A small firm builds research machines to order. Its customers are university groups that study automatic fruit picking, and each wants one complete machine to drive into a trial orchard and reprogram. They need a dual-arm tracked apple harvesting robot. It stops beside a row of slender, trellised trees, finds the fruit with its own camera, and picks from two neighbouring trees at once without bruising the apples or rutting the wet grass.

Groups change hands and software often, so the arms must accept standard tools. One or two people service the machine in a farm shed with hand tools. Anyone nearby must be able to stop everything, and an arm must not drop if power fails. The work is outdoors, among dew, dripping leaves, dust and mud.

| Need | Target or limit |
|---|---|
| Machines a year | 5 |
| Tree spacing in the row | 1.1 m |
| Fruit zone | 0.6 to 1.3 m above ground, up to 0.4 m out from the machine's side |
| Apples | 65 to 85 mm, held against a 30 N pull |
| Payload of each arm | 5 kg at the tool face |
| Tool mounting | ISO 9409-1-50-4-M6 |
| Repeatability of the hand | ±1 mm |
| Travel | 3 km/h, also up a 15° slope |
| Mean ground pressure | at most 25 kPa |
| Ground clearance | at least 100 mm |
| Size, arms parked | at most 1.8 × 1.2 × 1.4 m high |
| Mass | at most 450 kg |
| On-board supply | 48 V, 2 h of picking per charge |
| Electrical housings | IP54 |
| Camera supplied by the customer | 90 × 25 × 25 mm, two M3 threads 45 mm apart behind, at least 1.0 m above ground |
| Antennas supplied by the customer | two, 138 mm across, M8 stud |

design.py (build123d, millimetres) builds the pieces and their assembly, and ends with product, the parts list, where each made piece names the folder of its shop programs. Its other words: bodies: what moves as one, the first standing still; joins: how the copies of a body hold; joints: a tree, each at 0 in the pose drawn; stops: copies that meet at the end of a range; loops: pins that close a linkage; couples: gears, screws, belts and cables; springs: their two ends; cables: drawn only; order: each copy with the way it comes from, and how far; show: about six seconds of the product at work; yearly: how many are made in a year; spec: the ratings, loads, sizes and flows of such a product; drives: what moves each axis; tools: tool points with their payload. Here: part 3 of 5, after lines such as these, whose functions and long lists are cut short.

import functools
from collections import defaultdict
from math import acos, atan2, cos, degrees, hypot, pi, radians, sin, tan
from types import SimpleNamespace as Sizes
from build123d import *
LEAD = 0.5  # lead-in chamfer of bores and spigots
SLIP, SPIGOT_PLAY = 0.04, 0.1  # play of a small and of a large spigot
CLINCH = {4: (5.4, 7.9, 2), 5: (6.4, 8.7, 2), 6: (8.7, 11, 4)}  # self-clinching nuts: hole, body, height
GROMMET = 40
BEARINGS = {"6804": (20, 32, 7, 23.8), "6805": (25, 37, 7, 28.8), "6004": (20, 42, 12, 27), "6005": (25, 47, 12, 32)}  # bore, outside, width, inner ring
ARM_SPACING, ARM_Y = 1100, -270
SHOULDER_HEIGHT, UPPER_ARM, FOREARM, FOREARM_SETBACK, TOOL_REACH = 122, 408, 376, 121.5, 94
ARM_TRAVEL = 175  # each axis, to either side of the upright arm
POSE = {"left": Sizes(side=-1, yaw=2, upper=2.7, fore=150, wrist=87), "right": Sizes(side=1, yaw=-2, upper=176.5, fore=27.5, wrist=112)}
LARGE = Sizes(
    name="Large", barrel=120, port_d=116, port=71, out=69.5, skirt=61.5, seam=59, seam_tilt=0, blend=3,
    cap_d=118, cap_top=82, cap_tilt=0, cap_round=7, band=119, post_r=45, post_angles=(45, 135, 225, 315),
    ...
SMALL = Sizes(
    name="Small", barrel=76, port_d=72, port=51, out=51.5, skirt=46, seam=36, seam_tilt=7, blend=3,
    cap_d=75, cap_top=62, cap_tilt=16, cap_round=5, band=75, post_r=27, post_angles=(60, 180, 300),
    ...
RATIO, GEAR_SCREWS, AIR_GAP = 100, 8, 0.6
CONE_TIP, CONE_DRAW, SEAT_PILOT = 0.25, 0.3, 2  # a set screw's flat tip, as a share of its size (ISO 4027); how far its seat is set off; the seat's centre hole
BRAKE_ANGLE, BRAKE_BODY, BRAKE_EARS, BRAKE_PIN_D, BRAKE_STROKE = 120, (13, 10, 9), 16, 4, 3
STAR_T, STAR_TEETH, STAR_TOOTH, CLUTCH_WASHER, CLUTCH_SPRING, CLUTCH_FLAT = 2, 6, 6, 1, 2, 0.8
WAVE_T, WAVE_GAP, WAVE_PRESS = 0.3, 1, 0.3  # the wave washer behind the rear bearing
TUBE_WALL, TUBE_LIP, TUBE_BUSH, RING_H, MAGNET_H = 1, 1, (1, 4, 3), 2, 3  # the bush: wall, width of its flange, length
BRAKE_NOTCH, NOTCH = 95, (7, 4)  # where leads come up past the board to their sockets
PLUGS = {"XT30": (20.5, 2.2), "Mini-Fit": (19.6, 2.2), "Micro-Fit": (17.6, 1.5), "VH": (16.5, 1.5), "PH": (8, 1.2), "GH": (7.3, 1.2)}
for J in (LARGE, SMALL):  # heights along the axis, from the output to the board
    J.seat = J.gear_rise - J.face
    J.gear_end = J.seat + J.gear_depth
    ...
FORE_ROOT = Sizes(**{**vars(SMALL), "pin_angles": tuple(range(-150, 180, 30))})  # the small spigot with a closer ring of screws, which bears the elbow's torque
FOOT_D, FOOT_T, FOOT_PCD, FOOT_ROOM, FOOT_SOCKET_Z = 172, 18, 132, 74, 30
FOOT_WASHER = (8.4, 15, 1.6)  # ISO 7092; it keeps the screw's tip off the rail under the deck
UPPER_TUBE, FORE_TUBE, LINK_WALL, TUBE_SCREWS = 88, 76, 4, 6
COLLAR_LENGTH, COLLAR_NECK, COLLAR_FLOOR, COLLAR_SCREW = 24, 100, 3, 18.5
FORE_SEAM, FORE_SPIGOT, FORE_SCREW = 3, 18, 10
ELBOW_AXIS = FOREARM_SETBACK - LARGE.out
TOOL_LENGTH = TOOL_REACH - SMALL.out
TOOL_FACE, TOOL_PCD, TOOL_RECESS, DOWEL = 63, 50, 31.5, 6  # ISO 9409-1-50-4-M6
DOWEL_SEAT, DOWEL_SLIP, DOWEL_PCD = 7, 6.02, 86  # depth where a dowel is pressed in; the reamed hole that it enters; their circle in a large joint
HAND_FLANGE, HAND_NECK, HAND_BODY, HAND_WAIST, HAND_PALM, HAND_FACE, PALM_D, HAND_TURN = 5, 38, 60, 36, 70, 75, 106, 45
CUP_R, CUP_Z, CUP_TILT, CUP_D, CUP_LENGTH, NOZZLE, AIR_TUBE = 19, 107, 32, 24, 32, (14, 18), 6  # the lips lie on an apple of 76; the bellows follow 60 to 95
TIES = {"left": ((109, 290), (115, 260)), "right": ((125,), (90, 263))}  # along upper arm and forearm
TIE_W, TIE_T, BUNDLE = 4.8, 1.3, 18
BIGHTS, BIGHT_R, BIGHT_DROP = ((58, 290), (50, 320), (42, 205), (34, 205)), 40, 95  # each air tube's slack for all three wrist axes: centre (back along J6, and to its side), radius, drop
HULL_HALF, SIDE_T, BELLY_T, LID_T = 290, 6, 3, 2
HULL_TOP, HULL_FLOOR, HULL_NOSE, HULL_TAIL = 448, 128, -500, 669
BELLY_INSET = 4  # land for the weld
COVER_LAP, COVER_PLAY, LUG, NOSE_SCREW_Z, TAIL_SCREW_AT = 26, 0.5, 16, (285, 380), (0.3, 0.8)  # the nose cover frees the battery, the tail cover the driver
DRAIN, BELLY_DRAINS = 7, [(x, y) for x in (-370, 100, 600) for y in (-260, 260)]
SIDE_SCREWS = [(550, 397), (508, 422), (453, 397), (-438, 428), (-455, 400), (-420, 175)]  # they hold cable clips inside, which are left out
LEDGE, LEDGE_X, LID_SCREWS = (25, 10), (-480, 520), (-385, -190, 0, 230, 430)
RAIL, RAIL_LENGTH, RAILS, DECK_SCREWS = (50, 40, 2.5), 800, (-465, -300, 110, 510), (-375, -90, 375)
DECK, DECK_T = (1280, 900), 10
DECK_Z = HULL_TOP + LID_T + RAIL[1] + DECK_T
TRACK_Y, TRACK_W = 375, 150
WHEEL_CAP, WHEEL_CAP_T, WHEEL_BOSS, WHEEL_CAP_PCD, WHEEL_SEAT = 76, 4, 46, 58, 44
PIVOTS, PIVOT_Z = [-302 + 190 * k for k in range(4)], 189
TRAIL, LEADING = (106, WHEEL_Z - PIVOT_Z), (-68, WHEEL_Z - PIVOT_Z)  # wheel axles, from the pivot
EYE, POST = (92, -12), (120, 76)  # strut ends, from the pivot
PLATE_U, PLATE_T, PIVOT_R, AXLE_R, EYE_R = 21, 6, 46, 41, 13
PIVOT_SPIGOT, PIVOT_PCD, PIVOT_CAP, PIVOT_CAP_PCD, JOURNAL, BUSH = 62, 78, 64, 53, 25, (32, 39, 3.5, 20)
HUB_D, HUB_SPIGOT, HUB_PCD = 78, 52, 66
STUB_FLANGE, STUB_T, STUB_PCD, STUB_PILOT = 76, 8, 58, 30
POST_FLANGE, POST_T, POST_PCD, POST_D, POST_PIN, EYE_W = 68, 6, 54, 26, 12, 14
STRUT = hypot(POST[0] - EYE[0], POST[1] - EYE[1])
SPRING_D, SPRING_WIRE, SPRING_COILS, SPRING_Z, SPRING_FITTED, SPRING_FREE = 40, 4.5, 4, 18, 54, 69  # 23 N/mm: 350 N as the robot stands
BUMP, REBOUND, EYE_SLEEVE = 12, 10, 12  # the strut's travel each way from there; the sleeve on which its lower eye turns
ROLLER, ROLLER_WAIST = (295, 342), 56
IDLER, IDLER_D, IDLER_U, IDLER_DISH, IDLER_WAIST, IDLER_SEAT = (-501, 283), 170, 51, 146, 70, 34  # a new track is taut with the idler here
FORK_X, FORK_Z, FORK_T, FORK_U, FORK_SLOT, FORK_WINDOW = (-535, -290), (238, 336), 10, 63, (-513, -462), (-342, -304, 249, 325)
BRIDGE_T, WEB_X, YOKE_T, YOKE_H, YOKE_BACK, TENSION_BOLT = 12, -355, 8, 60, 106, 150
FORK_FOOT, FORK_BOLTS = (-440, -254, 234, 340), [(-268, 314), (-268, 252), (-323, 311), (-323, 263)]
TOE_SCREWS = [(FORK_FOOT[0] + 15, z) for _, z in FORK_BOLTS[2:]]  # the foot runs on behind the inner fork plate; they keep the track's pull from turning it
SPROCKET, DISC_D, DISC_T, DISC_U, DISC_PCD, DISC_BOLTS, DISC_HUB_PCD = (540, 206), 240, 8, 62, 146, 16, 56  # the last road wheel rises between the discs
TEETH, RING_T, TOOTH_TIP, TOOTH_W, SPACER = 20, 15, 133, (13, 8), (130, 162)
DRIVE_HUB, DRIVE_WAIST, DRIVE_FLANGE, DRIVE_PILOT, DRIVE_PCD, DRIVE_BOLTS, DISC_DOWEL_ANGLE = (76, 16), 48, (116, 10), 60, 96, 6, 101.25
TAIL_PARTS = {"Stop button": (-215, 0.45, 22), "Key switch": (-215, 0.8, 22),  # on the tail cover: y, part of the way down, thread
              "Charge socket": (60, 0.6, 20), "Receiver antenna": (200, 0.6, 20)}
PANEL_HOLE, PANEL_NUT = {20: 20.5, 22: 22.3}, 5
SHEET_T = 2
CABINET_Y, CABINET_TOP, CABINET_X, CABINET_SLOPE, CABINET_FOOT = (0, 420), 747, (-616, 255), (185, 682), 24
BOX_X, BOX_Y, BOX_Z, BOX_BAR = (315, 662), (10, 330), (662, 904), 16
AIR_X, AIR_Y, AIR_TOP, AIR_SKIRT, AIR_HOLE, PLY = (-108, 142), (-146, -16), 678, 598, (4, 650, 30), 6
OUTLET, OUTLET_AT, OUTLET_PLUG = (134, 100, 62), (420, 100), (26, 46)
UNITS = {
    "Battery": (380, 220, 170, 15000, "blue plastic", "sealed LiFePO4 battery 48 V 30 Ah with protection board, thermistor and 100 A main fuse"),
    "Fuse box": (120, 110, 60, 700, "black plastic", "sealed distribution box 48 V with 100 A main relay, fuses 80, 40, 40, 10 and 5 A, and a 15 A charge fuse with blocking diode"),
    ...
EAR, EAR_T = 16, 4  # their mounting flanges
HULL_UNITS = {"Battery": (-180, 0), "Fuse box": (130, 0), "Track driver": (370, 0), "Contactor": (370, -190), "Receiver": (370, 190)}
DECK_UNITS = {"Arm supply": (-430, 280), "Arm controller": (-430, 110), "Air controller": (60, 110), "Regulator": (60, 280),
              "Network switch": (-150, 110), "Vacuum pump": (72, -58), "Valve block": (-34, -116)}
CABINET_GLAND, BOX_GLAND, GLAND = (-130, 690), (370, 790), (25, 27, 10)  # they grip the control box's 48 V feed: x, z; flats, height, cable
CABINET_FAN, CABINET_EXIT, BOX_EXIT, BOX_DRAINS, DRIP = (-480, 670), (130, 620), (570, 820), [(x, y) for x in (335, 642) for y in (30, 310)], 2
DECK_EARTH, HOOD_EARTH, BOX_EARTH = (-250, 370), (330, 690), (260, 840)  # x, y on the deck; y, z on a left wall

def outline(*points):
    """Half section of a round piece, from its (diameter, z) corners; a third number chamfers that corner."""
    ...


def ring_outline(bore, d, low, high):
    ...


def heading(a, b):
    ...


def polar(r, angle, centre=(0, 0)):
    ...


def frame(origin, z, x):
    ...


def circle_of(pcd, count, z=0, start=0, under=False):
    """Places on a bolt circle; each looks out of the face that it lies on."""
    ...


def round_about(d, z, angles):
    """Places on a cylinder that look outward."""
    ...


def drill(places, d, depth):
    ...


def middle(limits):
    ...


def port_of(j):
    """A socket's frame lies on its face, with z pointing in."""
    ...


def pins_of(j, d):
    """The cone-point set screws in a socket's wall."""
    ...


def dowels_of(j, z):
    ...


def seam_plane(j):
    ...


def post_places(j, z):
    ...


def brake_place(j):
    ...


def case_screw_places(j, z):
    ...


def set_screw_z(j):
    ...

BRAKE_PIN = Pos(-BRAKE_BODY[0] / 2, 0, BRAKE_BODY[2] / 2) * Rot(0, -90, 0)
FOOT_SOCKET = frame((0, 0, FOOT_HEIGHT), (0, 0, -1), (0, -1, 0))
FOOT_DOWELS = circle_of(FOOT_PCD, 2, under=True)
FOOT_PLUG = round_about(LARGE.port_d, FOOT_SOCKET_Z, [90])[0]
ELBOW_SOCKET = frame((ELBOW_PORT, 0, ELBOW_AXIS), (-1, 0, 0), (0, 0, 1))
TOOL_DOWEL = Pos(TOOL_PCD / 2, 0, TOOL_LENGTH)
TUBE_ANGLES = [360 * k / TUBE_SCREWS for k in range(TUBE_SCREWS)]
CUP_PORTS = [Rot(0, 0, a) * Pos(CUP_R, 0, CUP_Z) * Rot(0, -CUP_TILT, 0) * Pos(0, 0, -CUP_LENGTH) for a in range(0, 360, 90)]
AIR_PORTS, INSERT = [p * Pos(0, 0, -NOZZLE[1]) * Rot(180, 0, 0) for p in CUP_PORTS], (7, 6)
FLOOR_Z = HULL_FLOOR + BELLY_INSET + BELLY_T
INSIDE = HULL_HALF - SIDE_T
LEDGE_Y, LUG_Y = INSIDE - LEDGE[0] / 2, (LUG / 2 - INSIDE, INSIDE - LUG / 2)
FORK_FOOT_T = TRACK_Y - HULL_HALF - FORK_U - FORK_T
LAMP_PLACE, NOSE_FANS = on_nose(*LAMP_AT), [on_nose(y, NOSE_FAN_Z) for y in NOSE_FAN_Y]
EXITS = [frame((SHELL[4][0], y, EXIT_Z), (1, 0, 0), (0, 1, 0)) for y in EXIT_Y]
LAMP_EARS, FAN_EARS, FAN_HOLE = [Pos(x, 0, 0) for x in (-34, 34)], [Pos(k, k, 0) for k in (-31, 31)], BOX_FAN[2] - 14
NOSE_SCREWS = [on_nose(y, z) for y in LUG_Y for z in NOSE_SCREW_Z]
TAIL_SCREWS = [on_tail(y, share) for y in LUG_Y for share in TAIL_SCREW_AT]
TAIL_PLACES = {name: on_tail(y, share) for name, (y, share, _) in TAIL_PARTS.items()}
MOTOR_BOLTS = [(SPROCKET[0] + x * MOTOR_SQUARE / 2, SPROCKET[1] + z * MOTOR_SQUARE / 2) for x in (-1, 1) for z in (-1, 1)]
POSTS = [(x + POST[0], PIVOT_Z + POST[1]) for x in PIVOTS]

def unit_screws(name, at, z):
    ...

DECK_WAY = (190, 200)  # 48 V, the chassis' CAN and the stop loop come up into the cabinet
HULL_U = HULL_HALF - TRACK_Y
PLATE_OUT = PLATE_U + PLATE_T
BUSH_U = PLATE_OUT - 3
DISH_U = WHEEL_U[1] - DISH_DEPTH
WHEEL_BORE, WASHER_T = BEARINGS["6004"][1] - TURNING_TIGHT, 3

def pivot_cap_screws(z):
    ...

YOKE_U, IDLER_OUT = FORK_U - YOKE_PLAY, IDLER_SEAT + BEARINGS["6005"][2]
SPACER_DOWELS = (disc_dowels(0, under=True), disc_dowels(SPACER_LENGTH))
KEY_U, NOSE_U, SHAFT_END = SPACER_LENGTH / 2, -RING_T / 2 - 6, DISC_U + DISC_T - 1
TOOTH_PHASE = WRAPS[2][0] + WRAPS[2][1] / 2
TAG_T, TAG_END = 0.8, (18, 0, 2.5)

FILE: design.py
def make_outlet_plug():
    """The pendant's metal plug, with its coupling ring and cable clamp."""
    d, length = OUTLET_PLUG
    with BuildPart() as plug:
        revolve(outline((0, 0), (d - 4, 0), (d - 4, 4), (d, 4, 1), (d, 16, 1), (d - 5, 16), (d - 5, 34, 1), (d - 11, 34), (d - 11, length, 1), (0, length)), Axis.Z)
        with Locations((0, 0, length - 7)):
            Box(d, 8, 6)
    return plug.part


def make_outlet_lid():
    length, width, height = OUTLET
    with BuildPart() as lid:
        with BuildSketch(Plane.XY.offset(height - 10)):
            RectangleRounded(length + 22, width + 6, 10)
        extrude(amount=12)
        chamfer(lid.faces().sort_by(Axis.Z)[-1].edges(), 3)
    return lid.part


# ---- Standard parts
SCREW_NAMES = {"ISO4762": "Cap screw", "ISO7380": "Button screw", "ISO10642": "Countersunk screw", "ISO4026": "Set screw", "ROD": "Threaded rod"}
CAP_HEAD = {2.5: 4.5, 3: 5.5, 4: 7, 5: 8.5, 6: 10, 8: 13, 10: 16}
BUTTON_HEAD = {3: 5.7, 4: 7.6, 5: 9.5, 6: 10.5, 8: 14, 10: 17.5}


def make_screw(standard, d, length):
    head = {"ISO4762": lambda: [(d, 0), (CAP_HEAD[d], 0), (CAP_HEAD[d], d, 0.1 * d), (0, d)],
            "ISO7380": lambda: [(d, 0), (BUTTON_HEAD[d], 0), (BUTTON_HEAD[d], 0.08 * d), (0.85 * BUTTON_HEAD[d], 0.3 * d), (0.8 * d, 0.55 * d), (0, 0.55 * d)],
            "ISO10642": lambda: [(d, -0.62 * d), (2.24 * d, 0), (0, 0)]}.get(standard, lambda: [(d, 0), (0, 0)])()
    with BuildPart() as screw:
        revolve(outline((0, -length), (d, -length, min(0.12 * d, 0.6)), *head), Axis.Z)
        if standard != "ROD":
            with BuildSketch(Plane.XY.offset(head[-1][1])):
                RegularPolygon((0.4 if standard == "ISO4762" else 0.28) * d, 6, major_radius=False)
            extrude(amount=-0.4 * d, mode=Mode.SUBTRACT)
    return screw.part


def make_cone_screw(j):
    d, tip = j.pin, CONE_TIP * j.pin
    with BuildPart() as screw:
        revolve(outline((0, -j.pin_length), (tip, -j.pin_length), (d, (d - tip) / 2 - j.pin_length), (d, 0, 0.4), (0, 0)), Axis.Z)
        with BuildSketch():
            RegularPolygon(d / 4, 6, major_radius=False)
        extrude(amount=-0.4 * d, mode=Mode.SUBTRACT)
    return screw.part


def make_nut(d, flats, height):
    with BuildPart() as nut:
        with BuildSketch():
            RegularPolygon(flats / 2, 6, major_radius=False)
            Circle(d / 2, mode=Mode.SUBTRACT)
        extrude(amount=height)
    return nut.part


def make_lock_nut():
    with BuildPart() as nut:
        add(make_nut(8, 13, 6.8))
        revolve(outline((8, 6.8), (12.2, 6.8), (10.4, 9.2), (8, 9.2)), Axis.Z)
    return nut.part


def make_tension_bolt():
    with BuildPart() as bolt:
        with BuildSketch():
            RegularPolygon(9, 6, major_radius=False)
        extrude(amount=7.5)
        revolve(outline((0, 0), (12, 0), (12, -TENSION_BOLT, 0.6), (0, -TENSION_BOLT)), Axis.Z)
    return bolt.part


def make_clinch_nut(size):
    shank, body, height = CLINCH[size]
    with BuildPart() as nut:
        revolve(outline((size, -0.9), (shank, -0.9), (shank, 0), (body, 0), (body, height), (size, height)), Axis.Z)
    return nut.part


DECK_CABLES = [(-8, 5, GLAND[2]), (7, 4, GLAND[2]), (-1, 12, 6), (5, -9, 5), (-5, -9, 5)]
GROMMETS = {  # the sheet's thickness, then each cable's place in the hole and its diameter
    "Lid grommet": (LID_T, DECK_CABLES), "Deck grommet": (DECK_T, DECK_CABLES),
    "Arm grommet": (SHEET_T, [(-5, -4, 13), (9, 6, 6), (-2, 10, 4), (-8, 10, 4), (9, -8, 5)]),
    "Air grommet": (SHEET_T, [(4, 0, 4), (-4, 0, 4)]),
    "Back grommet": (SHEET_T, [(-4, 9, 5), (4, 9, 4), (9, -6, 6), (-9, -4, 5), (0, -13, 5)]),
    "Box grommet": (SHEET_T, [(7, -2, 5), (-7, 6, 5)]),
}


def make_grommet(name):
    """Closed but for its cables, which are laid in through slits."""
    sheet, cables = GROMMETS[name]
    with BuildPart() as grommet:
        revolve(outline((0, -2), (GROMMET + 6, -2, 1), (GROMMET + 6, 0), (GROMMET, 0), (GROMMET, sheet), (GROMMET + 6, sheet), (GROMMET + 6, sheet + 2, 1), (0, sheet + 2)), Axis.Z)
        for x, y, d in cables:
            drill([Pos(x, y, sheet + 2)], d, sheet + 4)
    return grommet.part


def make_drain_valve(sheet):
    """A rubber bill that only water from inside opens; z = 0 is the sheet's underside."""
    with BuildPart() as valve:
        revolve(outline((4, sheet + 1), (DRAIN + 4, sheet + 1), (DRAIN + 4, sheet), (DRAIN, sheet), (DRAIN, 0), (DRAIN + 2, 0), (5, -3.5), (0, -3.5), (0, -2.5), (4, -2.5)), Axis.Z)
    return valve.part


def make_washer(bore, d, thick):
    with BuildPart() as washer:
        revolve(ring_outline(bore, d, 0, thick), Axis.Z)
    return washer.part


def make_dowel():
    with BuildPart() as pin:
        revolve(outline((0, 0), (DOWEL, 0, LEAD), (DOWEL, 12, LEAD), (0, 12)), Axis.Z)
    return pin.part


def raceway(d, width):
    """The groove in which the balls, drawn as part of the outer ring, hold one ring to the other"""
    return [(d, width / 2 - 1.5), (d - 1.2, width / 2 - 0.9), (d - 1.2, width / 2 + 0.9), (d, width / 2 + 1.5)]


def make_inner_ring(size):
    bore, _, width, inner = BEARINGS[size]
    with BuildPart() as ring:
        revolve(outline((bore, 0), (inner, 0), *raceway(inner, width), (inner, width), (bore, width)), Axis.Z)
    return ring.part


def make_outer_ring(size):
    _, outside, width, inner = BEARINGS[size]
    with BuildPart() as ring:
        revolve(outline((inner + 0.1, 0.3), (outside - 5, 0.3), (outside - 5, 0), (outside, 0), (outside, width), (outside - 5, width), (outside - 5, width - 0.3), (inner + 0.1, width - 0.3),
                        *raceway(inner + 0.1, width)[::-1]), Axis.Z)
    return ring.part


# ---- Where each copy stands, what it moves with, and in which order it goes in
X, Y, Z = Vector(1, 0, 0), Vector(0, 1, 0), Vector(0, 0, 1)
PLACES, BODIES, SCREWS = defaultdict(list), defaultdict(list, chassis=[]), {}
JOINS, JOINTS, COUPLES, DRIVES, STOPS, LOOPS, SPRINGS, TOOLS, CABLES, ORDER, FLOWS = ([] for _ in range(11))


def xyz(vector):
    return [round(v, 4) for v in vector]


def point(place, x=0, y=0, z=0):
    return (place * Pos(x, y, z)).position


def way(place, x=0, y=0, z=1):
    return (point(place, x, y, z) - point(place)).normalized()


def copy_of(piece, place, body):
    PLACES[piece].append(place)
    BODIES[body].append(name := f"{piece}-{len(PLACES[piece])}")
    return name


def step(steps, names, side=None, travel=0, **more):
    steps.append({"put": names, **({"from": xyz(side), "travel": travel} if side else {}), **more})


def put(steps, piece, place, body="chassis", side=None, travel=0, **more):
    step(steps, [name := copy_of(piece, place, body)], side, travel, **more)
    return name


def put_group(steps, name, inner, side, travel):
    steps.append({"group": name, "steps": inner})
    step(steps, ["@" + name], side, travel)


def screw_name(standard, d, length, painted=False):
    SCREWS[piece := f"{'Painted screw' if painted else SCREW_NAMES[standard]} M{d:g}x{length}"] = (standard, d, length)
    return piece


def screw_in(steps, standard, d, length, places, body="chassis", deep=0, painted=False):
    piece, lots = screw_name(standard, d, length, painted), defaultdict(list)
    for place in places:
        lots[tuple(xyz(way(place)))].append(copy_of(piece, place, body))
    for side, names in lots.items():
        step(steps, names, Vector(side), length + deep + 3)


def join(a, b, how):
    JOINS.append([a, b, how])


def hinge(name, on, moves, at, axis, **more):
    JOINTS.append({"name": name, "type": "hinge", "on": on, "moves": moves, "at": xyz(at), "axis": xyz(axis), **more})


def bearing(steps, size, place, inner_body, outer_body, side, travel):
    rings = [copy_of(f"Bearing {size} inner ring", place, inner_body), copy_of(f"Bearing {size} outer ring", place, outer_body)]
    step(steps, rings, side, travel)
    return rings

def cable(d, finish, points):
    """points: (body, place) or (body, place, direction); without a direction the cable runs on smoothly."""
    through = []
    for k, (body, at, *given) in enumerate(points):
        before, after = (Vector(points[min(max(k + n, 0), len(points) - 1)][1]) for n in (-1, 1))
        smooth = sum(((b - a).normalized() for a, b in ((before, Vector(at)), (Vector(at), after)) if (b - a).length), Vector())
        through.append([body, xyz(Vector(at)), xyz((Vector(given[0]) if given else smooth).normalized())])
    CABLES.append({"d": d, "finish": finish, "through": through})


def fixed(*points):
    """Points of a cable on the chassis; a pair is a place and its direction."""
    return [("chassis", *p) if len(tuple(p)) == 2 else ("chassis", p) for p in points]


def backward(points):
    return [(body, at, *(-Vector(v) for v in given)) for body, at, *given in points[::-1]]


def upright(y, x=0, z=0):
    """For a plate drawn flat, whose thickness then runs from y toward the viewer."""
    return frame((x, y, z), -Y, X)


def clinch(steps, size, places, sheet, thickness):
    """Nuts pressed into a sheet from behind; the places lie on its front."""
    step(steps, nuts := [copy_of(f"Clinch nut M{size}", p * Pos(0, 0, -thickness) * Rot(180, 0, 0), "chassis") for p in places], -way(places[0]), 6)
    for nut in nuts:
        join(nut, sheet, "press")


def panel_mount(steps, name, place, size):
    """A part that passes through a sheet from its front, and its nut behind."""
    put(steps, name, place, side=way(place), travel=60)
    put(steps, f"Panel nut M{size}", place * Pos(0, 0, -SHEET_T - PANEL_NUT), side=-way(place), travel=50)


def mount_filter(steps, piece, place, sheet, thickness=SHEET_T):
    clinch(steps, 4, [place * ear for ear in FAN_EARS], sheet, thickness)
    put(steps, piece, place, side=way(place), travel=30)
    screw_in(steps, "ISO7380", 4, 14, [place * ear * Pos(0, 0, 8) for ear in FAN_EARS])


def press_dowels(steps, places, part, body):
    for place in places:
        join(put(steps, "Dowel pin", place * Pos(0, 0, -DOWEL_SEAT), body, way(place), 15), part, "press")


def weld_lug(steps, place, wall):
    join(put(steps, "Weld lug", place, side=way(place), travel=30), wall, "weld")


def earth(steps, place):
    """A screw of its own on a bare face."""
    put(steps, "Earth tag", place, side=way(place), travel=10)
    screw_in(steps, "ISO4762", 5, 10, [place * Pos(0, 0, TAG_T)])


def mount_units(steps, units, z, travel):
    for name, at in units.items():
        put(steps, name, Pos(*at, z), side=Z, travel=travel)
        screw_in(steps, "ISO4762", 5, 10, unit_screws(name, at, z + EAR_T))


def build_hull():
    belly = put(ORDER, "Hull belly", Location())
    clinch(ORDER, 5, [p for name, at in HULL_UNITS.items() for p in unit_screws(name, at, FLOOR_Z)], belly, BELLY_T)
    for s, label in ((-1, "near"), (1, "far")):  # MIG welded
        wall = []
        side = put(wall, "Hull side", upright(max(s * HULL_HALF, s * INSIDE)))
        join(put(wall, "Hull doubler", upright(max(s * INSIDE, s * (INSIDE - SIDE_T))), side=-s * Y, travel=20), side, "weld")
        put_group(ORDER, f"{label} hull side", wall, s * Y, 20)
        join(side, belly, "weld")
        join(put(ORDER, "Hull ledge", Pos(0, s * LEDGE_Y, HULL_TOP), side=Z, travel=30), side, "weld")
        for place in NOSE_SCREWS + TAIL_SCREWS:
            if place.position.Y * s > 0:
                weld_lug(ORDER, place * Pos(0, 0, -SHEET_T), side)
        screw_in(ORDER, "ISO7380", 5, 10, [frame((x, s * HULL_HALF, z), s * Y, X) for x, z in SIDE_SCREWS])
    for place in EXITS:
        mount_filter(ORDER, "Exit filter", place, belly, BELLY_T)
    for at in BELLY_DRAINS:
        put(ORDER, "Hull drain valve", Pos(*at, HULL_FLOOR + BELLY_INSET), side=Z, travel=10)
    mount_units(ORDER, HULL_UNITS, FLOOR_Z, 330)


def close_hull():
    """The covers go on last, and come off with everything else in place. A bead of peelable sealant closes their seams, and those of lid, cabinet and control box"""
    nose, tail = [], []
    sheet = put(nose, "Nose cover", Location())
    clinch(nose, 5, [LAMP_PLACE * ear for ear in LAMP_EARS], sheet, SHEET_T)
    put(nose, "Work lamp", LAMP_PLACE, side=-X, travel=20)
    screw_in(nose, "ISO4762", 5, 10, [LAMP_PLACE * ear * Pos(0, 0, EAR_T) for ear in LAMP_EARS])
    for place in NOSE_FANS:
        mount_filter(nose, "Filter fan", place, sheet)
    put_group(ORDER, "nose", nose, -X, 260)
    put(tail, "Tail cover", Location())
    for name, (*_, size) in TAIL_PARTS.items():
        panel_mount(tail, name, TAIL_PLACES[name], size)
    ORDER.append({"group": "tail", "steps": tail})
    step(ORDER, ["@tail"], path=[xyz(way(TAIL_SCREWS[0]) * 30), xyz(X * 150)])
    screw_in(ORDER, "ISO7380", 5, 10, NOSE_SCREWS + TAIL_SCREWS)


def build_running_gear(s, label):
    out = s * Y

    def axial(at, u=0, angle=0, flip=False):
        return frame((at[0], s * (TRACK_Y + u), at[1]), -out if flip else out, (cos(radians(angle)), 0, sin(radians(angle))))

    def plate(u, thickness, at=(0, 0)):
        return upright(max(s * (TRACK_Y + u), s * (TRACK_Y + u + thickness)), *at)

    def retain(steps, place, u, body):
        put(steps, "Retaining washer", place * Pos(0, 0, u), body, way(place), 20)
        screw_in(steps, "ISO7380", 8, 16, [place * Pos(0, 0, u + WASHER_T)], body)

    def close(steps, place, body):
        put(steps, "Wheel cap", place * Pos(0, 0, DISH_U), body, way(place), 15)
        screw_in(steps, "ISO7380", 5, 14, [place * p for p in circle_of(WHEEL_CAP_PCD, 3, DISH_U + WHEEL_CAP_T)], body)

    def stub(piece, at):
        put(ORDER, piece, axial(at), side=out, travel=20)
        screw_in(ORDER, "ISO4762", 6, 14, [axial(at) * p for p in circle_of(STUB_PCD, 4, HULL_U + STUB_T, 45)])

    track, sprocket = f"Track-{1 + (s > 0)}", f"{label} sprocket"

    def roll(name, on, at, rim):
        hinge(name, on, name, point(axial(at)), Y)
        COUPLES.append({"follows": name, "drive": sprocket, "between": [rim, f"Sprocket ring-{1 + (s > 0)}"], "belt": track})

    # Drive
    drive = axial(SPROCKET, angle=TOOTH_PHASE)
    keyed = drive * Rot(0, 0, 45)
    motor = [copy_of("Gear motor", axial(SPROCKET), "chassis"), copy_of("Gear motor shaft", keyed, sprocket)]
    step(ORDER, motor, out, 290)
    for at in MOTOR_BOLTS:  # from inside the open hull
        aside = X * (at[0] - SPROCKET[0]) * 0.4
        put(ORDER, screw_name("ISO4762", 8, 16), axial(at, HULL_U - SIDE_T, flip=True), path=[xyz(out * -45), xyz(aside), xyz(Z * (HULL_TOP + 20 - at[1]))])
    put(ORDER, "Drive key", keyed * Pos(0, 0, KEY_U), sprocket, way(keyed, 1, 0, 0), 12)
    wheel = []
    put(wheel, "Sprocket hub", keyed, sprocket)
    put(wheel, "Sprocket ring", drive * Pos(0, 0, -RING_T / 2), sprocket, -out, 25)
    screw_in(wheel, "ISO4762", 8, 25, [drive * p for p in circle_of(DRIVE_PCD, DRIVE_BOLTS, -RING_T / 2, under=True)], sprocket)
    for name, u, ends, side in (("outer", RING_T / 2, SPACER_DOWELS[:1], out), ("inner", -DISC_U, SPACER_DOWELS, -out)):
        inner, place = [], drive * Pos(0, 0, u)
        spacer = put(inner, "Sprocket spacer", place, sprocket)
        press_dowels(inner, [place * p for end in ends for p in end], spacer, sprocket)
        put_group(wheel, f"{label} {name} spacer", inner, side, 70)
    put(wheel, "Sprocket outer disc", drive * Pos(0, 0, DISC_U), sprocket, out, 20)
    screw_in(wheel, "ISO7380", 8, 20, [drive * p for p in circle_of(DISC_HUB_PCD, 4, DISC_U + DISC_T)], sprocket)
    put(wheel, "Sprocket inner disc", drive * Pos(0, 0, -DISC_U - DISC_T), sprocket, -out, 20)
    screw_in(wheel, "ISO4762", 6, 2 * (DISC_U + DISC_T), [drive * p for p in circle_of(DISC_PCD, DISC_BOLTS, DISC_U + DISC_T)], sprocket)
    later = []  # after the swing arms: the sprocket, then the outer road wheels, which overlap its teeth
    put_group(later, sprocket, wheel, out, 150)
    put(later, "Sprocket washer", drive * Pos(0, 0, DISC_U + DISC_T), sprocket, out, 10)
    screw_in(later, "ISO7380", 10, 25, [drive * Pos(0, 0, DISC_U + DISC_T + WASHER_T)], sprocket)
    hinge(sprocket, "chassis", sprocket, point(drive), Y)
    # 1000 W at 3000 rpm through 40 to 1: 945 N on each track at 1 m/s
    DRIVES.append({"joint": sprocket, "by": motor, "rated": 120, "peak": 240, "speed": 450, "brake": True})

    # Swing arms, each with its wheels and strut
    for at in POSTS:
        put(ORDER, "Strut post", axial(at), side=out, travel=20)
        screw_in(ORDER, "ISO7380", 6, 12, [axial(at) * p for p in circle_of(POST_PCD, 4, HULL_U + POST_T)])
    for x in PIVOTS:
        stub("Pivot pin", (x, PIVOT_Z))
    stub("Roller stub", ROLLER)
    turned = iter((24, 90, 110, 25, 55))
    for k, x in enumerate(PIVOTS):
        arm, pivot, steps = f"{label} swing arm {k + 1}", axial((x, PIVOT_Z)), []
        axles = [(x + a, PIVOT_Z + b) for a, b in ([TRAIL] if k else [LEADING, TRAIL])]
        piece, ends = "Swing plate" if k else "Rocker plate", (False, True)
        put(steps, piece, plate(-PLATE_OUT, PLATE_T, (x, PIVOT_Z)), arm)
        hub = put(steps, "Pivot hub", pivot, arm, out, 20)
        for flip in ends:
            place = axial((x, PIVOT_Z), flip=flip)
            join(put(steps, "Pivot bush", place * Pos(0, 0, BUSH_U - BUSH[2]), arm, way(place), 30), hub, "press")
        wheels = [(f"{label} road wheel {k + 2 - (len(axles) - 1 - n)}", at, next(turned)) for n, at in enumerate(axles)]
        for name, at, angle in wheels:
            inner = []
            housing = put(inner, "Wheel hub", axial(at), arm)
            axle = put(inner, "Wheel axle", axial(at), name, out, 90)
            for flip in ends:
                place = axial(at, flip=flip)
                rings = bearing(inner, "6004", place * Pos(0, 0, PLATE_OUT - 12), name, arm, way(place), 45)
                join(rings[0], axle, "press")
                join(rings[1], housing, "press")
            put_group(steps, f"{name} hub", inner, out, 40)
        eye, top = Vector(x + EYE[0], s * TRACK_Y, PIVOT_Z + EYE[1]), point(axial(POSTS[k]))
        strut, rod, body = frame(eye, top - eye, Y.cross(top - eye)), f"{label} damper rod {k + 1}", f"{label} damper {k + 1}"
        damper = [copy_of("Damper rod", strut, rod), copy_of("Damper body", strut, body)]
        inner = [{"put": damper}]
        spring = put(inner, "Rear strut spring" if x == PIVOTS[-1] else "Strut spring", strut * Pos(0, 0, SPRING_Z), body, way(strut), 95)
        put(inner, "Damper collar", strut * Pos(0, 0, SPRING_Z + SPRING_FITTED), body, way(strut), 40)
        put(inner, "Eye sleeve", axial((eye.X, eye.Z), -PLATE_U), arm, out, 50)  # the bolt clamps it, and not the eye, between the plates
        put_group(steps, f"{body} with spring", inner, out, 50)
        put(steps, piece, plate(PLATE_U, PLATE_T, (x, PIVOT_Z)), arm, out, 40)
        for flip in ends:
            screw_in(steps, "ISO7380", 5, 14, [axial((x, PIVOT_Z), flip=flip) * p for p in circle_of(PIVOT_PCD, 4, PLATE_OUT, 45)]
                     + [axial(at, flip=flip) * p for at in axles for p in circle_of(HUB_PCD, 3, PLATE_OUT)], arm)
        screw_in(steps, "ISO7380", 8, 65, [axial((eye.X, eye.Z), PLATE_OUT)], arm)
        put(steps, "Lock nut M8", axial((eye.X, eye.Z), -PLATE_OUT, flip=True), arm, -out, 15)
        for name, at, angle in wheels:
            for flip, when in ((True, steps), (False, later)):
                place = axial(at, angle=angle, flip=flip)
                rim = put(when, "Road wheel", place, name, way(place), 35)
                retain(when, place, WHEEL_SEAT, name)
                close(when, place, name)
            roll(name, arm, at, rim)
        put_group(ORDER, arm, steps, out, 130)
        retain(ORDER, pivot, BUSH_U + 0.1, "chassis")
        put(ORDER, "Pivot cap", pivot * Pos(0, 0, PLATE_OUT), arm, out, 15)
        screw_in(ORDER, "ISO7380", 4, 14, [pivot * p for p in pivot_cap_screws(PLATE_OUT + 8)], arm)
        put(ORDER, "Strut washer", axial(POSTS[k], EYE_W / 2 + 0.15), side=out, travel=10)
        screw_in(ORDER, "ISO7380", 6, 12, [axial(POSTS[k], EYE_W / 2 + 1.75)])
        hinge(arm, "chassis", arm, point(pivot), -Y, range=SWING)
        hinge(body, "chassis", body, top, Y)
        JOINTS.append({"name": rod, "type": "slide", "on": body, "moves": rod, "at": xyz(eye), "axis": xyz(way(strut)), "range": [-REBOUND, BUMP]})
        LOOPS.append({"between": [rod, arm], "at": xyz(eye), "axis": xyz(Y)})
        STOPS.extend({"joint": arm, "at": at, "between": damper} for at in SWING)
        SPRINGS.append({"copy": spring, "from": [rod, xyz(point(strut, z=SPRING_Z))], "to": [body, xyz(point(strut, z=SPRING_Z + SPRING_FITTED))]})
    ORDER.extend(later)

    # Return roller
    name, place = f"{label} return roller", axial(ROLLER, angle=-10)
    inner = []
    rim = put(inner, "Return roller", place, name)
    for u, side in ((-WHEEL_SEAT, -out), (WHEEL_SEAT - 12, out)):
        join(bearing(inner, "6004", place * Pos(0, 0, u), "chassis", name, side, 35)[1], rim, "press")
        if u < 0:
            put(inner, "Roller spacer", place, side=out, travel=100)
    put_group(ORDER, name, inner, out, 130)
    retain(ORDER, place, WHEEL_SEAT, "chassis")
    close(ORDER, place, name)
    roll(name, "chassis", ROLLER, rim)

    # Idler: the bolt presses the yoke, and with it the axle, along the fork's slots; the axle's nuts clamp it there
    name, place, fork = f"{label} idler", axial(IDLER), []
    across = lambda x: frame((x + BRIDGE_T * (s < 0), s * TRACK_Y, IDLER[1]), s * X, out)
    foot = put(fork, "Fork foot", plate(HULL_U, FORK_FOOT_T))
    bridge = put(fork, "Fork bridge", across(FORK_X[1]), side=out, travel=20)
    cheeks = [put(fork, "Fork plate", plate(-FORK_U - FORK_T, FORK_T), side=-X, travel=20)]
    web = put(fork, "Fork web", across(WEB_X), side=out, travel=20)
    cheeks.append(put(fork, "Fork plate", plate(FORK_U, FORK_T), side=out, travel=20))
    for a, b in [(foot, bridge), (foot, cheeks[0]), *((cheek, part) for cheek in cheeks for part in (bridge, web))]:  # MIG welded
        join(a, b, "weld")
    put(fork, "Tension yoke", place, side=Z, travel=90)
    inner = []
    rim = put(inner, "Idler", place, name)
    spindle = put(inner, "Idler spindle", place, "chassis", out, 120)
    for flip in (False, True):
        end = axial(IDLER, flip=flip)
        rings = bearing(inner, "6005", end * Pos(0, 0, IDLER_SEAT), "chassis", name, way(end), 30)
        join(rings[0], spindle, "press")
        join(rings[1], rim, "press")
        put(inner, "Idler spacer", end * Pos(0, 0, IDLER_OUT), side=way(end), travel=15)
    put_group(fork, name, inner, Z, 150)
    reach = FORK_U + FORK_T
    screw_in(fork, "ROD", 20, 2 * reach + 22, [place * Pos(0, 0, reach + 11)])
    for flip in (False, True):
        end = axial(IDLER, flip=flip)
        put(fork, "Thin nut M20", end * Pos(0, 0, reach), side=way(end), travel=20)
    push = frame((IDLER[0] + YOKE_BACK, s * TRACK_Y, IDLER[1]), X, Z)
    inner = []
    put(inner, "Tension bolt", push * Pos(0, 0, TENSION_BOLT))
    put(inner, "Nut M12", push * Pos(0, 0, FORK_X[1] + BRIDGE_T - point(push).X), side=-X, travel=TENSION_BOLT)
    put_group(fork, f"{label} tension bolt", inner, X, TENSION_BOLT)
    put_group(ORDER, f"{label} fork", fork, out, 20)
    screw_in(ORDER, "ISO4762", 8, 35, [axial(at, HULL_U + FORK_FOOT_T) for at in FORK_BOLTS])
    for at in FORK_BOLTS:  # from inside the open hull
        aside = X * (at[0] - middle((min(FORK_BOLTS)[0], max(FORK_BOLTS)[0]))) * 0.4
        put(ORDER, "Lock nut M8", axial(at, HULL_U - 2 * SIDE_T, flip=True), path=[xyz(out * -40), xyz(aside), xyz(Z * (HULL_TOP + 20 - at[1]))])
    for at in TOE_SCREWS:
        put(ORDER, screw_name("ISO4762", 8, 16), axial(at, HULL_U - SIDE_T, flip=True), path=[xyz(out * -45), xyz(Z * (HULL_TOP + 20 - at[1]))])
    roll(name, "chassis", IDLER, rim)
    put(ORDER, "Track", upright(s * TRACK_Y), in_place="wound")  # it is endless, and is levered over the slackened idler


def swing(stroke):
    """The angle by which a swing arm rises when its strut is pushed in so far."""
    post, eye = hypot(*POST), hypot(*EYE)
    return round(heading((0, 0), POST) - heading((0, 0), EYE) - degrees(acos((post ** 2 + eye ** 2 - (STRUT - stroke) ** 2) / (2 * post * eye))), 2)


SWING = [swing(-REBOUND), swing(BUMP)]


def build_module(j, name, at, socket, case, output):
    """One joint, still without its cap: its housing moves with the body case, its flange with the body output. Gives its steps."""
    piece, rotor, up = lambda word: f"{j.name} {word}", f"{name} rotor", way(at)
    gear_at, spindle, gear, flange, steps = at * Pos(0, 0, j.seat) * Rot(180, 0, 0), [], [], [], []
    shaft = put(spindle, piece("motor shaft"), at, rotor)
    magnets = put(spindle, piece("rotor"), at * Pos(0, 0, j.rotor_z), rotor, up, 50)
    rings = bearing(spindle, j.bearing, at * Pos(0, 0, j.wall), rotor, case, up, 25)
    reducer = [copy_of(piece("reducer case"), gear_at, case), copy_of(piece("reducer output"), socket * Pos(0, 0, -j.out - j.seat), output), copy_of(piece("wave generator"), gear_at, rotor)]
    step(gear, reducer)
    put_group(gear, rotor, spindle, up, 20)
    length = 10 if j is LARGE else 6
    screw_in(gear, "ISO4026", 4, length, [at * p for p in round_about(j.stub - 1 + 2 * length, set_screw_z(j), [0])], rotor, 4)
    housing = put(steps, piece("housing"), at, case)
    stator = put(steps, piece("stator"), at * Pos(0, 0, j.stack_z), case, -up, j.skirt + 20)
    put(steps, piece("bearing spring"), at * Pos(0, 0, j.lip - WAVE_GAP), case, -up, j.skirt + j.lip + 5)
    put_group(steps, f"{name} gearing", gear, -up, j.skirt + 40)  # along two guide studs, which keep the magnets off the stator; the rear bearing slides into its seat
    screw_in(steps, "ISO4762", j.screw, j.case_screw, [at * p for p in case_screw_places(j, j.seat - j.gear_flange)], case, 12)
    clutch = [put(steps, piece(word), at * Pos(0, 0, z), body, up, 45) for word, z, body in (
        ("clutch washer", j.clutch_z, rotor), ("clutch spring", j.clutch_z + CLUTCH_WASHER, rotor), ("clutch washer", j.star_z - CLUTCH_WASHER, rotor),
        ("brake star", j.star_z, f"{name} star"), ("clutch washer", j.star_z + STAR_T, rotor), ("circlip", j.clip_z, rotor))]
    disc = put(flange, piece("output flange"), socket, output)
    press_dowels(flange, [socket * p for p in dowels_of(j, j.spigot_length - 0.5)], disc, output)
    tube = put(flange, piece("cable tube"), socket * Pos(0, 0, j.face - j.out + j.web - TUBE_LIP) * Rot(180, 0, 0), output, up, 15)  # its adhesive cures with the board's bush in place
    put_group(steps, f"{name} flange", flange, -up, j.face + j.magnet_z + 15)
    screw_in(steps, "ISO4762", j.screw, j.out_screw, [socket * p for p in circle_of(j.out_pcd, GEAR_SCREWS, j.face - j.out + j.web, 180 / GEAR_SCREWS)], output)
    put(steps, piece("seal band"), socket, output, -up, 25)
    coil, brake = at * brake_place(j), f"{name} brake"
    solenoid = [copy_of("Brake solenoid", coil, case), copy_of("Brake pin", coil * BRAKE_PIN, brake)]
    step(steps, solenoid, up, 40)
    # Drawn released. Without power the pin falls in and stops the star, whose clutch brakes the rotor and then holds it. The solenoid's own spring and coil set the pin, not a catch
    JOINTS.append({"name": brake, "type": "slide", "on": case, "moves": brake, "at": xyz(point(coil * BRAKE_PIN)), "axis": xyz(way(coil * BRAKE_PIN)), "range": [0, BRAKE_STROKE], "holds_by": solenoid})
    STOPS.extend({"joint": brake, "at": end, "between": solenoid} for end in (0, BRAKE_STROKE))
    screw_in(steps, "ISO4762", 3, 8, [coil * Pos(0, y * BRAKE_EARS / 2, 2) for y in (-1, 1)], case, 35)
    motor_ring = put(steps, piece("motor encoder ring"), at * Pos(0, 0, j.ring_z), rotor, up, 40)
    step(steps, [copy_of("Standoff", at * p, case) for p in post_places(j, j.floor)], up, 45)
    drive = []
    board = put(drive, piece("drive board"), at * Pos(0, 0, j.board_z), case)
    bush = put(drive, piece("tube bush"), at * Pos(0, 0, j.board_top), case, up, 30)
    put_group(steps, f"{name} board", drive, up, 30)
    step(steps, [copy_of("Standoff", at * p, case) for p in post_places(j, j.board_top)], up, 25)
    output_ring = put(steps, piece("output encoder ring"), at * Pos(0, 0, j.magnet_z), output, up, 25)
    for a, b in ((stator, housing), (magnets, shaft), (motor_ring, shaft), (tube, disc), (bush, board), (output_ring, tube)):  # the last with a grade that lets go by hand
        join(a, b, "glue")
    join(rings[0], shaft, "press")
    join(clutch[-1], shaft, "snap")
    hinge(f"{name} star", rotor, f"{name} star", point(at), up, holds_by=clutch[3:1:-1])
    hinge(rotor, case, rotor, point(at), up)
    COUPLES.append({"follows": rotor, "drive": name, "ratio": -RATIO, "between": reducer[:0:-1], "unit": True})
    # Rated: the reducer's limit for average torque, which the motor gives all day through it at 70% efficiency; peak: its limit for starts and stops
    DRIVES.append({"joint": name, "by": [stator, magnets], "rated": j.rated, "peak": j.peak, "speed": j.speed, "brake": True})
    rim, top = lambda angle, z: (*polar(j.board / 2 - NOTCH[1] / 2, angle), z), j.board_top + 3
    windings = [((*polar(j.lead_r, j.motor_notch), z), Z) for z in (j.stack_z + j.stack + j.coil, j.floor - 3)]
    cable(PLUGS[j.motor_plug][1], "red rubber", placed(at, case, windings) + backward(placed(at, case, from_socket(j, j.motor_plug, polar(*j.motor_socket), rim(j.motor_notch, top)))))
    cable(PLUGS["PH"][1], "blue rubber", [(case, point(coil, 5, -BRAKE_BODY[1] / 2, 5), way(coil, 0, -1, 0))]
          + backward(placed(at, case, from_socket(j, "PH", polar(*j.brake_socket), rim(BRAKE_NOTCH, top)))))
    return steps


def close_module(steps, j, at, case):
    """The cap goes on once the leads from both neighbours are plugged in."""
    put(steps, f"{j.name} cap gasket", at * seam_plane(j).location, case, way(at), 30)
    put(steps, f"{j.name} cap", at, case, way(at), 35)
    screw_in(steps, "ISO4762", 3, j.cap_screw, [at * p for p in post_places(j, j.cap_seat)], case, 12)


LANES = {"A": (0, -3), "B": (0, 3), "CAN": (2.5, 0), "wrist": (-1.5, 0)}  # where each lead lies in a cable tube


def placed(at, body, points):
    return [(body, point(at, *spot), way(at, *ahead)) for spot, ahead in points]


def from_socket(j, plug, socket, end):
    """A lead rises out of its plug, and goes over in two bends of more than three thicknesses to run straight down at end."""
    height, d = PLUGS[plug]
    start, end, r = Vector(*socket, j.board_top + height), Vector(end), 3.2 * d
    over = Vector(end.X - start.X, end.Y - start.Y).normalized()
    first, second = start + over * r, end - over * r
    along = (second - first).normalized()
    out = (Z - along * along.Z).normalized()
    return [((*socket, j.board_top), Z), (start, Z), (first + out * r, along), (second + out * r, along), (end, -Z)]


def through_shaft(j, at, case, socket, output, lead):
    """From its socket into the cable tube, where it twists with the joint, and out at the output's face."""
    plug, *spot = j.shaft_sockets[lead]
    return (placed(at, case, from_socket(j, plug, spot, (*LANES[lead], j.magnet_z + MAGNET_H + 1)))
            + placed(socket, output, [((*LANES[lead], j.face - j.out + j.web), Z)]))


def to_port(j, at, case, lead):
    """From its socket through the notch in the board and down the way into the port's pocket."""
    plug, *spot = j.port_sockets[lead]
    x, y = polar(j.way_r, j.way_angles[0 if lead == "A" else -1])
    y += 2.5 * (lead == "CAN")
    return placed(at, case, from_socket(j, plug, spot, (x, y, j.board_top + 4)) + [((x, y, j.pocket / 2 - 4), -Z)])


def out_of_port(j, at, case, lead):
    x, y = LANES[lead]
    return to_port(j, at, case, lead) + placed(at, case, [((j.port, y, x), X)])

def build_arm(label):
    pose = POSE[label]
    s = pose.side
    base = Pos(s * ARM_SPACING / 2, ARM_Y, DECK_Z)
    turned = base * Rot(0, 0, pose.yaw)
    along = lambda angle: way(turned, cos(radians(angle)), 0, sin(radians(angle)))
    back, upper, fore, wrist, tool = way(turned, 0, 1, 0), along(pose.upper), along(pose.fore), along(pose.wrist), along(pose.wrist - 90 * s)
    shoulder, upper_arm, forearm, wrist_1, wrist_2, hand = (f"{label} {name}" for name in ("shoulder", "upper arm", "forearm", "wrist 1", "wrist 2", "hand"))
    j1 = frame(point(base, z=SHOULDER_HEIGHT), Z, -back)
    j2 = frame(point(j1, LARGE.port + LARGE.out), -back, upper)
    j3 = frame(point(j2, UPPER_ARM), -back, -upper)
    elbow = frame(point(j3, z=-LARGE.out), back, fore)
    j4 = frame(point(elbow, FOREARM, 0, ELBOW_AXIS), back, -fore)
    j5 = frame(point(j4, z=-SMALL.port - SMALL.out), -wrist, back)
    j6 = frame(point(j5, z=-SMALL.port - SMALL.out), -tool, -wrist)
    flange = frame(point(j6, z=-SMALL.out), tool, wrist) * Rot(0, 0, HAND_TURN * s)
    face = flange * Pos(0, 0, TOOL_LENGTH)
    names = [f"{label} J{k}" for k in range(1, 7)]
    steps = []

    def pin(steps, j, socket, body, painted=None):
        """Screws in an orange wall are touched up with its paint."""
        radius = (j.spigot - SPIGOT_PLAY) / 2 - (1 - CONE_TIP) * j.pin / 2 + CONE_DRAW + j.pin_length
        for angle, place in zip(j.pin_angles, pins_of(j, 2 * radius)):
            finish = "Painted" if angle in (j.pin_angles if painted is None else painted) else "Black"
            put(steps, f"{finish} cone screw M{j.pin}", socket * place, body, way(socket * place), j.pin_length + 6)

    def add_module(steps, k, j, at, socket, case, output, side):
        put_group(steps, names[k] + " module", build_module(j, names[k], at, socket, case, output), side, 25)

    def tie(steps, piece, at, toward, body):
        return put(steps, piece, frame(at, toward, back), body, in_place="tied")

    add_module(steps, 0, LARGE, j1, base * FOOT_SOCKET, shoulder, "chassis", None)
    add_module(steps, 1, LARGE, j2, j1 * port_of(LARGE), upper_arm, shoulder, -back)
    pin(steps, LARGE, j1 * port_of(LARGE), shoulder)
    close_module(steps, LARGE, j1, shoulder)
    link, ends = [], [at * port_of(LARGE) for at in (j2, j3)]
    tube = put(link, "Upper arm tube", ends[0] * Pos(0, 0, -COLLAR_FLOOR) * Rot(180, 0, 0), upper_arm)
    for end in ends:
        join(collar := put(link, "Upper arm collar", end, upper_arm, way(end), 30), tube, "glue")
        screw_in(link, "ISO10642", 4, 10, [end * p for p in round_about(COLLAR_NECK, -COLLAR_SCREW, TUBE_ANGLES)], upper_arm)
        press_dowels(link, [end * p for p in dowels_of(LARGE, LARGE.spigot_length - 0.5)], collar, upper_arm)
    put_group(steps, upper_arm, link, upper, 25)
    pin(steps, LARGE, ends[0], upper_arm, LARGE.pin_angles[1:])
    add_module(steps, 2, LARGE, j3, elbow, upper_arm, forearm, upper)
    pin(steps, LARGE, ends[1], upper_arm, LARGE.pin_angles[1:])
    close_module(steps, LARGE, j2, upper_arm)
    put(steps, "Elbow", elbow, forearm, back, 25)
    pin(steps, LARGE, elbow, forearm)
    link, ends = [], [elbow * ELBOW_SOCKET, j4 * port_of(SMALL)]
    fore_tube = put(link, "Forearm tube", ends[0] * Pos(0, 0, -FORE_SEAM) * Rot(180, 0, 0), forearm)
    for piece, end in zip(("Elbow collar", "Forearm collar"), ends):
        join(put(link, piece, end, forearm, way(end), 30), fore_tube, "glue")
        screw_in(link, "ISO10642", 3, 8, [end * p for p in round_about(FORE_TUBE, -FORE_SEAM - FORE_SCREW, TUBE_ANGLES)], forearm, painted=True)
    put_group(steps, forearm, link, fore, 25)
    pin(steps, FORE_ROOT, ends[0], forearm)
    link = []
    add_module(link, 3, SMALL, j4, j5 * port_of(SMALL), forearm, wrist_1, None)
    add_module(link, 4, SMALL, j5, j6 * port_of(SMALL), wrist_1, wrist_2, -back)
    pin(link, SMALL, j5 * port_of(SMALL), wrist_1)
    add_module(link, 5, SMALL, j6, flange, wrist_2, hand, wrist)
    pin(link, SMALL, j6 * port_of(SMALL), wrist_2)
    close_module(link, SMALL, j5, wrist_1)
    close_module(link, SMALL, j6, wrist_2)
    put_group(steps, f"{label} wrist", link, fore, 25)
    pin(steps, SMALL, ends[1], forearm)
    close_module(steps, LARGE, j3, upper_arm)
    close_module(steps, SMALL, j4, forearm)
    tool_flange = put(steps, "Tool flange", flange, hand, tool, 25)
    pin(steps, SMALL, flange, hand, ())
    press_dowels(steps, [flange * TOOL_DOWEL], tool_flange, hand)
    palm = []
    body = put(palm, "Hand", face, hand)
    for piece, ports in (("Air fitting", AIR_PORTS), ("Suction cup", CUP_PORTS)):
        for place in (face * p for p in ports):
            join(put(palm, "Insert", place, hand, way(place), 12), body, "press")  # knurled and melted in
            put(palm, piece, place, hand, way(place), 6)
    step(palm, sleeves := [copy_of("Screw sleeve", face * p, hand) for p in circle_of(TOOL_PCD, 4, 0, 45)], -tool, 12)
    for sleeve in sleeves:
        join(sleeve, body, "press")
    put_group(steps, hand, palm, tool, 20)
    for p in circle_of(TOOL_PCD, 4, HAND_FLANGE, 45):  # laid in from the side of the neck
        put(steps, screw_name("ISO4762", 6, 12), face * p, hand, path=[xyz(tool * 12.5), xyz(way(face, p.position.X, p.position.Y, 0) * 30)])
    for distance in TIES[label][0]:
        join(tie(steps, "Upper arm tie", point(j2, distance), upper, upper_arm), tube, "tie")
    for distance in TIES[label][1]:
        join(tie(steps, "Forearm tie", point(elbow, distance, 0, ELBOW_AXIS), fore, forearm), fore_tube, "tie")
    foot = []
    press_dowels(foot, [base * p for p in FOOT_DOWELS], put(foot, "Arm foot", base), "chassis")
    put_group(ORDER, f"{label} foot", foot, Z, 20)
    step(ORDER, [copy_of("Foot washer", base * p, "chassis") for p in circle_of(FOOT_PCD, 4, FOOT_T, 45)], Z, 10)
    screw_in(ORDER, "ISO4762", 8, 28, [base * p for p in circle_of(FOOT_PCD, 4, FOOT_T + FOOT_WASHER[2], 45)])
    put(ORDER, "Foot connector", base * FOOT_PLUG, side=Y, travel=25)
    put_group(ORDER, f"{label} arm", steps, Z, 30)
    pin(ORDER, LARGE, base * FOOT_SOCKET, "chassis", ())

    # Each range is the arm's own, centred on the upright arm with its flange facing the trees; within it, the controller keeps the arm off deck, tracks and itself
    drawn = (pose.yaw, pose.upper - 90, pose.upper - pose.fore, pose.wrist - pose.fore, 90 * s, HAND_TURN * s)
    chain = ("chassis", shoulder, upper_arm, forearm, wrist_1, wrist_2, hand)
    for k, (at, axis) in enumerate(((j1, Z), (j2, -back), (j3, back), (j4, -back), (j5, wrist), (j6, tool))):
        hinge(names[k], chain[k], chain[k + 1], point(at), axis, range=[-ARM_TRAVEL - drawn[k], ARM_TRAVEL - drawn[k]])
    FLOWS.append({"of": "air", "bar": 0.85, "in": xyz(point(face * CUP_PORTS[0], z=12)), "out": xyz(point(face * AIR_PORTS[0], z=10)), "bore": 2.5})
    TOOLS.append({"on": tool_flange, "at": xyz(point(face)), "payload_kg": 5})

    # 48 V and CAN, from board to board: flat twin leads with a plug at each end, which passes the ways and cable tubes. The first three plug into the foot connector's tails
    for lead, finish in (("A", "red rubber"), ("B", "red rubber"), ("CAN", "grey rubber")):
        d, (x, y) = PLUGS[LARGE.shaft_sockets[lead][0]][1], LANES[lead]
        cable(d, finish, through_shaft(LARGE, j1, shoulder, base * FOOT_SOCKET, "chassis", lead)
              + [("chassis", point(base, -y, reach, FOOT_SOCKET_Z - x), Y) for reach in (20, LARGE.port_d / 2 - 14)])
        cable(d, finish, to_port(LARGE, j1, shoulder, lead) + backward(through_shaft(LARGE, j2, upper_arm, j1 * port_of(LARGE), shoulder, lead)))
        cable(d, finish, out_of_port(LARGE, j2, upper_arm, lead) + backward(out_of_port(LARGE, j3, upper_arm, lead)))
    for lead, finish in (("wrist", "red rubber"), ("CAN", "grey rubber")):
        d, (x, y) = PLUGS[SMALL.shaft_sockets[lead][0]][1], LANES[lead]
        cable(d, finish, through_shaft(LARGE, j3, upper_arm, elbow, forearm, lead) + placed(elbow, forearm, [((x, y, ELBOW_AXIS - 35), Z), ((35, y, ELBOW_AXIS - x), X)])
              + backward(out_of_port(SMALL, j4, forearm, lead)))
        cable(d, finish, through_shaft(SMALL, j4, forearm, j5 * port_of(SMALL), wrist_1, lead) + backward(to_port(SMALL, j5, wrist_1, lead)))
        cable(d, finish, through_shaft(SMALL, j5, wrist_1, j6 * port_of(SMALL), wrist_2, lead) + backward(to_port(SMALL, j6, wrist_2, lead)))

    # Four air tubes, from the valve block over the deck and along the links to the hand
    on_upper = lambda a, b, c: point(j2) + upper * a + back * b + along(pose.upper - 90 * s) * c
    on_fore = lambda a, b, c: point(elbow, a, 0, ELBOW_AXIS) + back * b + along(pose.fore + 90 * s) * c
    on_wrist = lambda a, b, c: point(j6) + tool * a + back * b + wrist * c
    (first, *_, last), (low, high) = (*TIES[label][0], 290), TIES[label][1]
    loops = [[(-75, 75, -25), (-55, 35, 72), (30, -42, 70)], [(-55, 90, -35), (-10, 88, 35), (55, 70, 62)],
             [(-112, 35, -45), (-95, -40, -42), (-15, -62, -66), (52, -30, -84), (82, 36, -72)], [(-120, 40, -35), (-100, -48, -32), (-15, -70, -58), (55, -70, -66)]]
    for k, (b, c) in enumerate(((-3.2, 3.2), (3.2, 3.2), (3.2, -3.2), (-3.2, -3.2))):
        mouth = face * AIR_PORTS[k if s < 0 else -k] * Pos(0, 0, 17)
        hx, hz = AIR_HOLE[0] + s * (6.5 + b), AIR_HOLE[1] + c
        vx, vy = DECK_UNITS["Valve block"]
        port = (vx + s * (15 + 2 * b), vy + 2 * c)
        beside_upper, beside_fore = UPPER_TUBE / 2 + BUNDLE / 2 - 1 + b, FORE_TUBE / 2 + BUNDLE / 2 - 1 + b
        bight = [(forearm, on_wrist(-BIGHTS[k][0], *polar(BIGHT_R, angle, (BIGHTS[k][1], -BIGHT_DROP)))) for angle in (-90, -10, 70)]
        cable(AIR_TUBE, "white plastic", fixed(((*port, DECK_Z + UNITS["Valve block"][2]), Z), ((hx, vy + 2 * c, hz - 26), Z), ((hx, AIR_Y[0] + 8, hz), -Y), ((hx, AIR_Y[0] - 10, hz), -Y),
                                               (hx + s * 4 * k, -190 - 4 * k, 600), (s * (45 + 14 * k), -270 - 12 * k, 530), (s * (170 + 15 * k), -375 - 16 * k, 508),
                                               (s * (300 + 18 * k), -405 - 13 * k, 508), (s * (410 + 9 * k), -400 - 6 * k, 532))
              + [(upper_arm, on_upper(first - 28, beside_upper + 12, c - 32)), (upper_arm, on_upper(first, beside_upper, c), upper), (upper_arm, on_upper(last, beside_upper, c), upper),
                 (upper_arm, on_upper(352, 66 + b, -52 + c)), (upper_arm, on_upper(UPPER_ARM + 12, 76 + b, -72 + c)), (upper_arm, on_upper(UPPER_ARM + 72 - c, 92 + b, -5)),
                 (forearm, on_fore(-25, -5 + b, 68 + c)), (forearm, on_fore(50, 30 + b, 58 + c)), (forearm, on_fore(low + 10, beside_fore, c), fore), (forearm, on_fore(high, beside_fore, c), fore),
                 (forearm, on_fore(high + 45, beside_fore + 20, 16 + c))]
              + bight + [(wrist_2, on_wrist(*p)) for p in loops[k]] + [(hand, point(mouth), -way(mouth))])


def build_deck():
    lid = []
    sheet = put(lid, "Hull lid", Pos(0, 0, HULL_TOP))
    for x in RAILS:  # stitch welded
        join(rail := put(lid, "Deck rail", Pos(x, 0, HULL_TOP + LID_T + RAIL[1] / 2), side=Z, travel=20), sheet, "weld")
        step(lid, pillars := [copy_of("Rail pillar", Pos(x, y, DECK_Z - DECK_T), "chassis") for y in DECK_SCREWS], Z, RAIL[1])
        for pillar in pillars:  # plug welded and ground flush
            join(pillar, rail, "weld")
    put(lid, "Lid grommet", Pos(*DECK_WAY, HULL_TOP), side=Z, travel=10)
    put_group(ORDER, "lid", lid, Z, 20)
    screw_in(ORDER, "ISO4762", 8, 12, [Pos(x, y, HULL_TOP + LID_T) for x in LID_SCREWS for y in (-LEDGE_Y, LEDGE_Y)])
    put(ORDER, "Deck", Pos(0, 0, DECK_Z), side=Z, travel=20)
    put(ORDER, "Deck grommet", Pos(*DECK_WAY, DECK_Z - DECK_T), side=Z, travel=20)
    screw_in(ORDER, "ISO10642", 6, 20, [Pos(x, y, DECK_Z) for x in RAILS for y in DECK_SCREWS])


EARTHS = {"deck": Pos(*DECK_EARTH, DECK_Z) * Rot(0, 0, 180), "hood": frame((CABINET_X[0] + SHEET_T + LUG, *HOOD_EARTH), X, -Y), "box": frame((BOX_X[0] + SHEET_T + LUG, *BOX_EARTH), X, -Y)}
CABINET_FILTERS = {piece: frame((x, CABINET_Y[1], z), Y, -X) for piece, (x, z) in (("Filter fan", CABINET_FAN), ("Exit filter", CABINET_EXIT))}
PENDANT_PLUG = frame((OUTLET_AT[0] - OUTLET[0] / 2, OUTLET_AT[1] - 20, BOX_Z[1] + 32), -X, Z)
GLANDS = {"cabinet": frame((CABINET_GLAND[0], CABINET_Y[1], CABINET_GLAND[1]), Y, X), "box": frame((BOX_GLAND[0], BOX_Y[1], BOX_GLAND[1]), Y, X)}
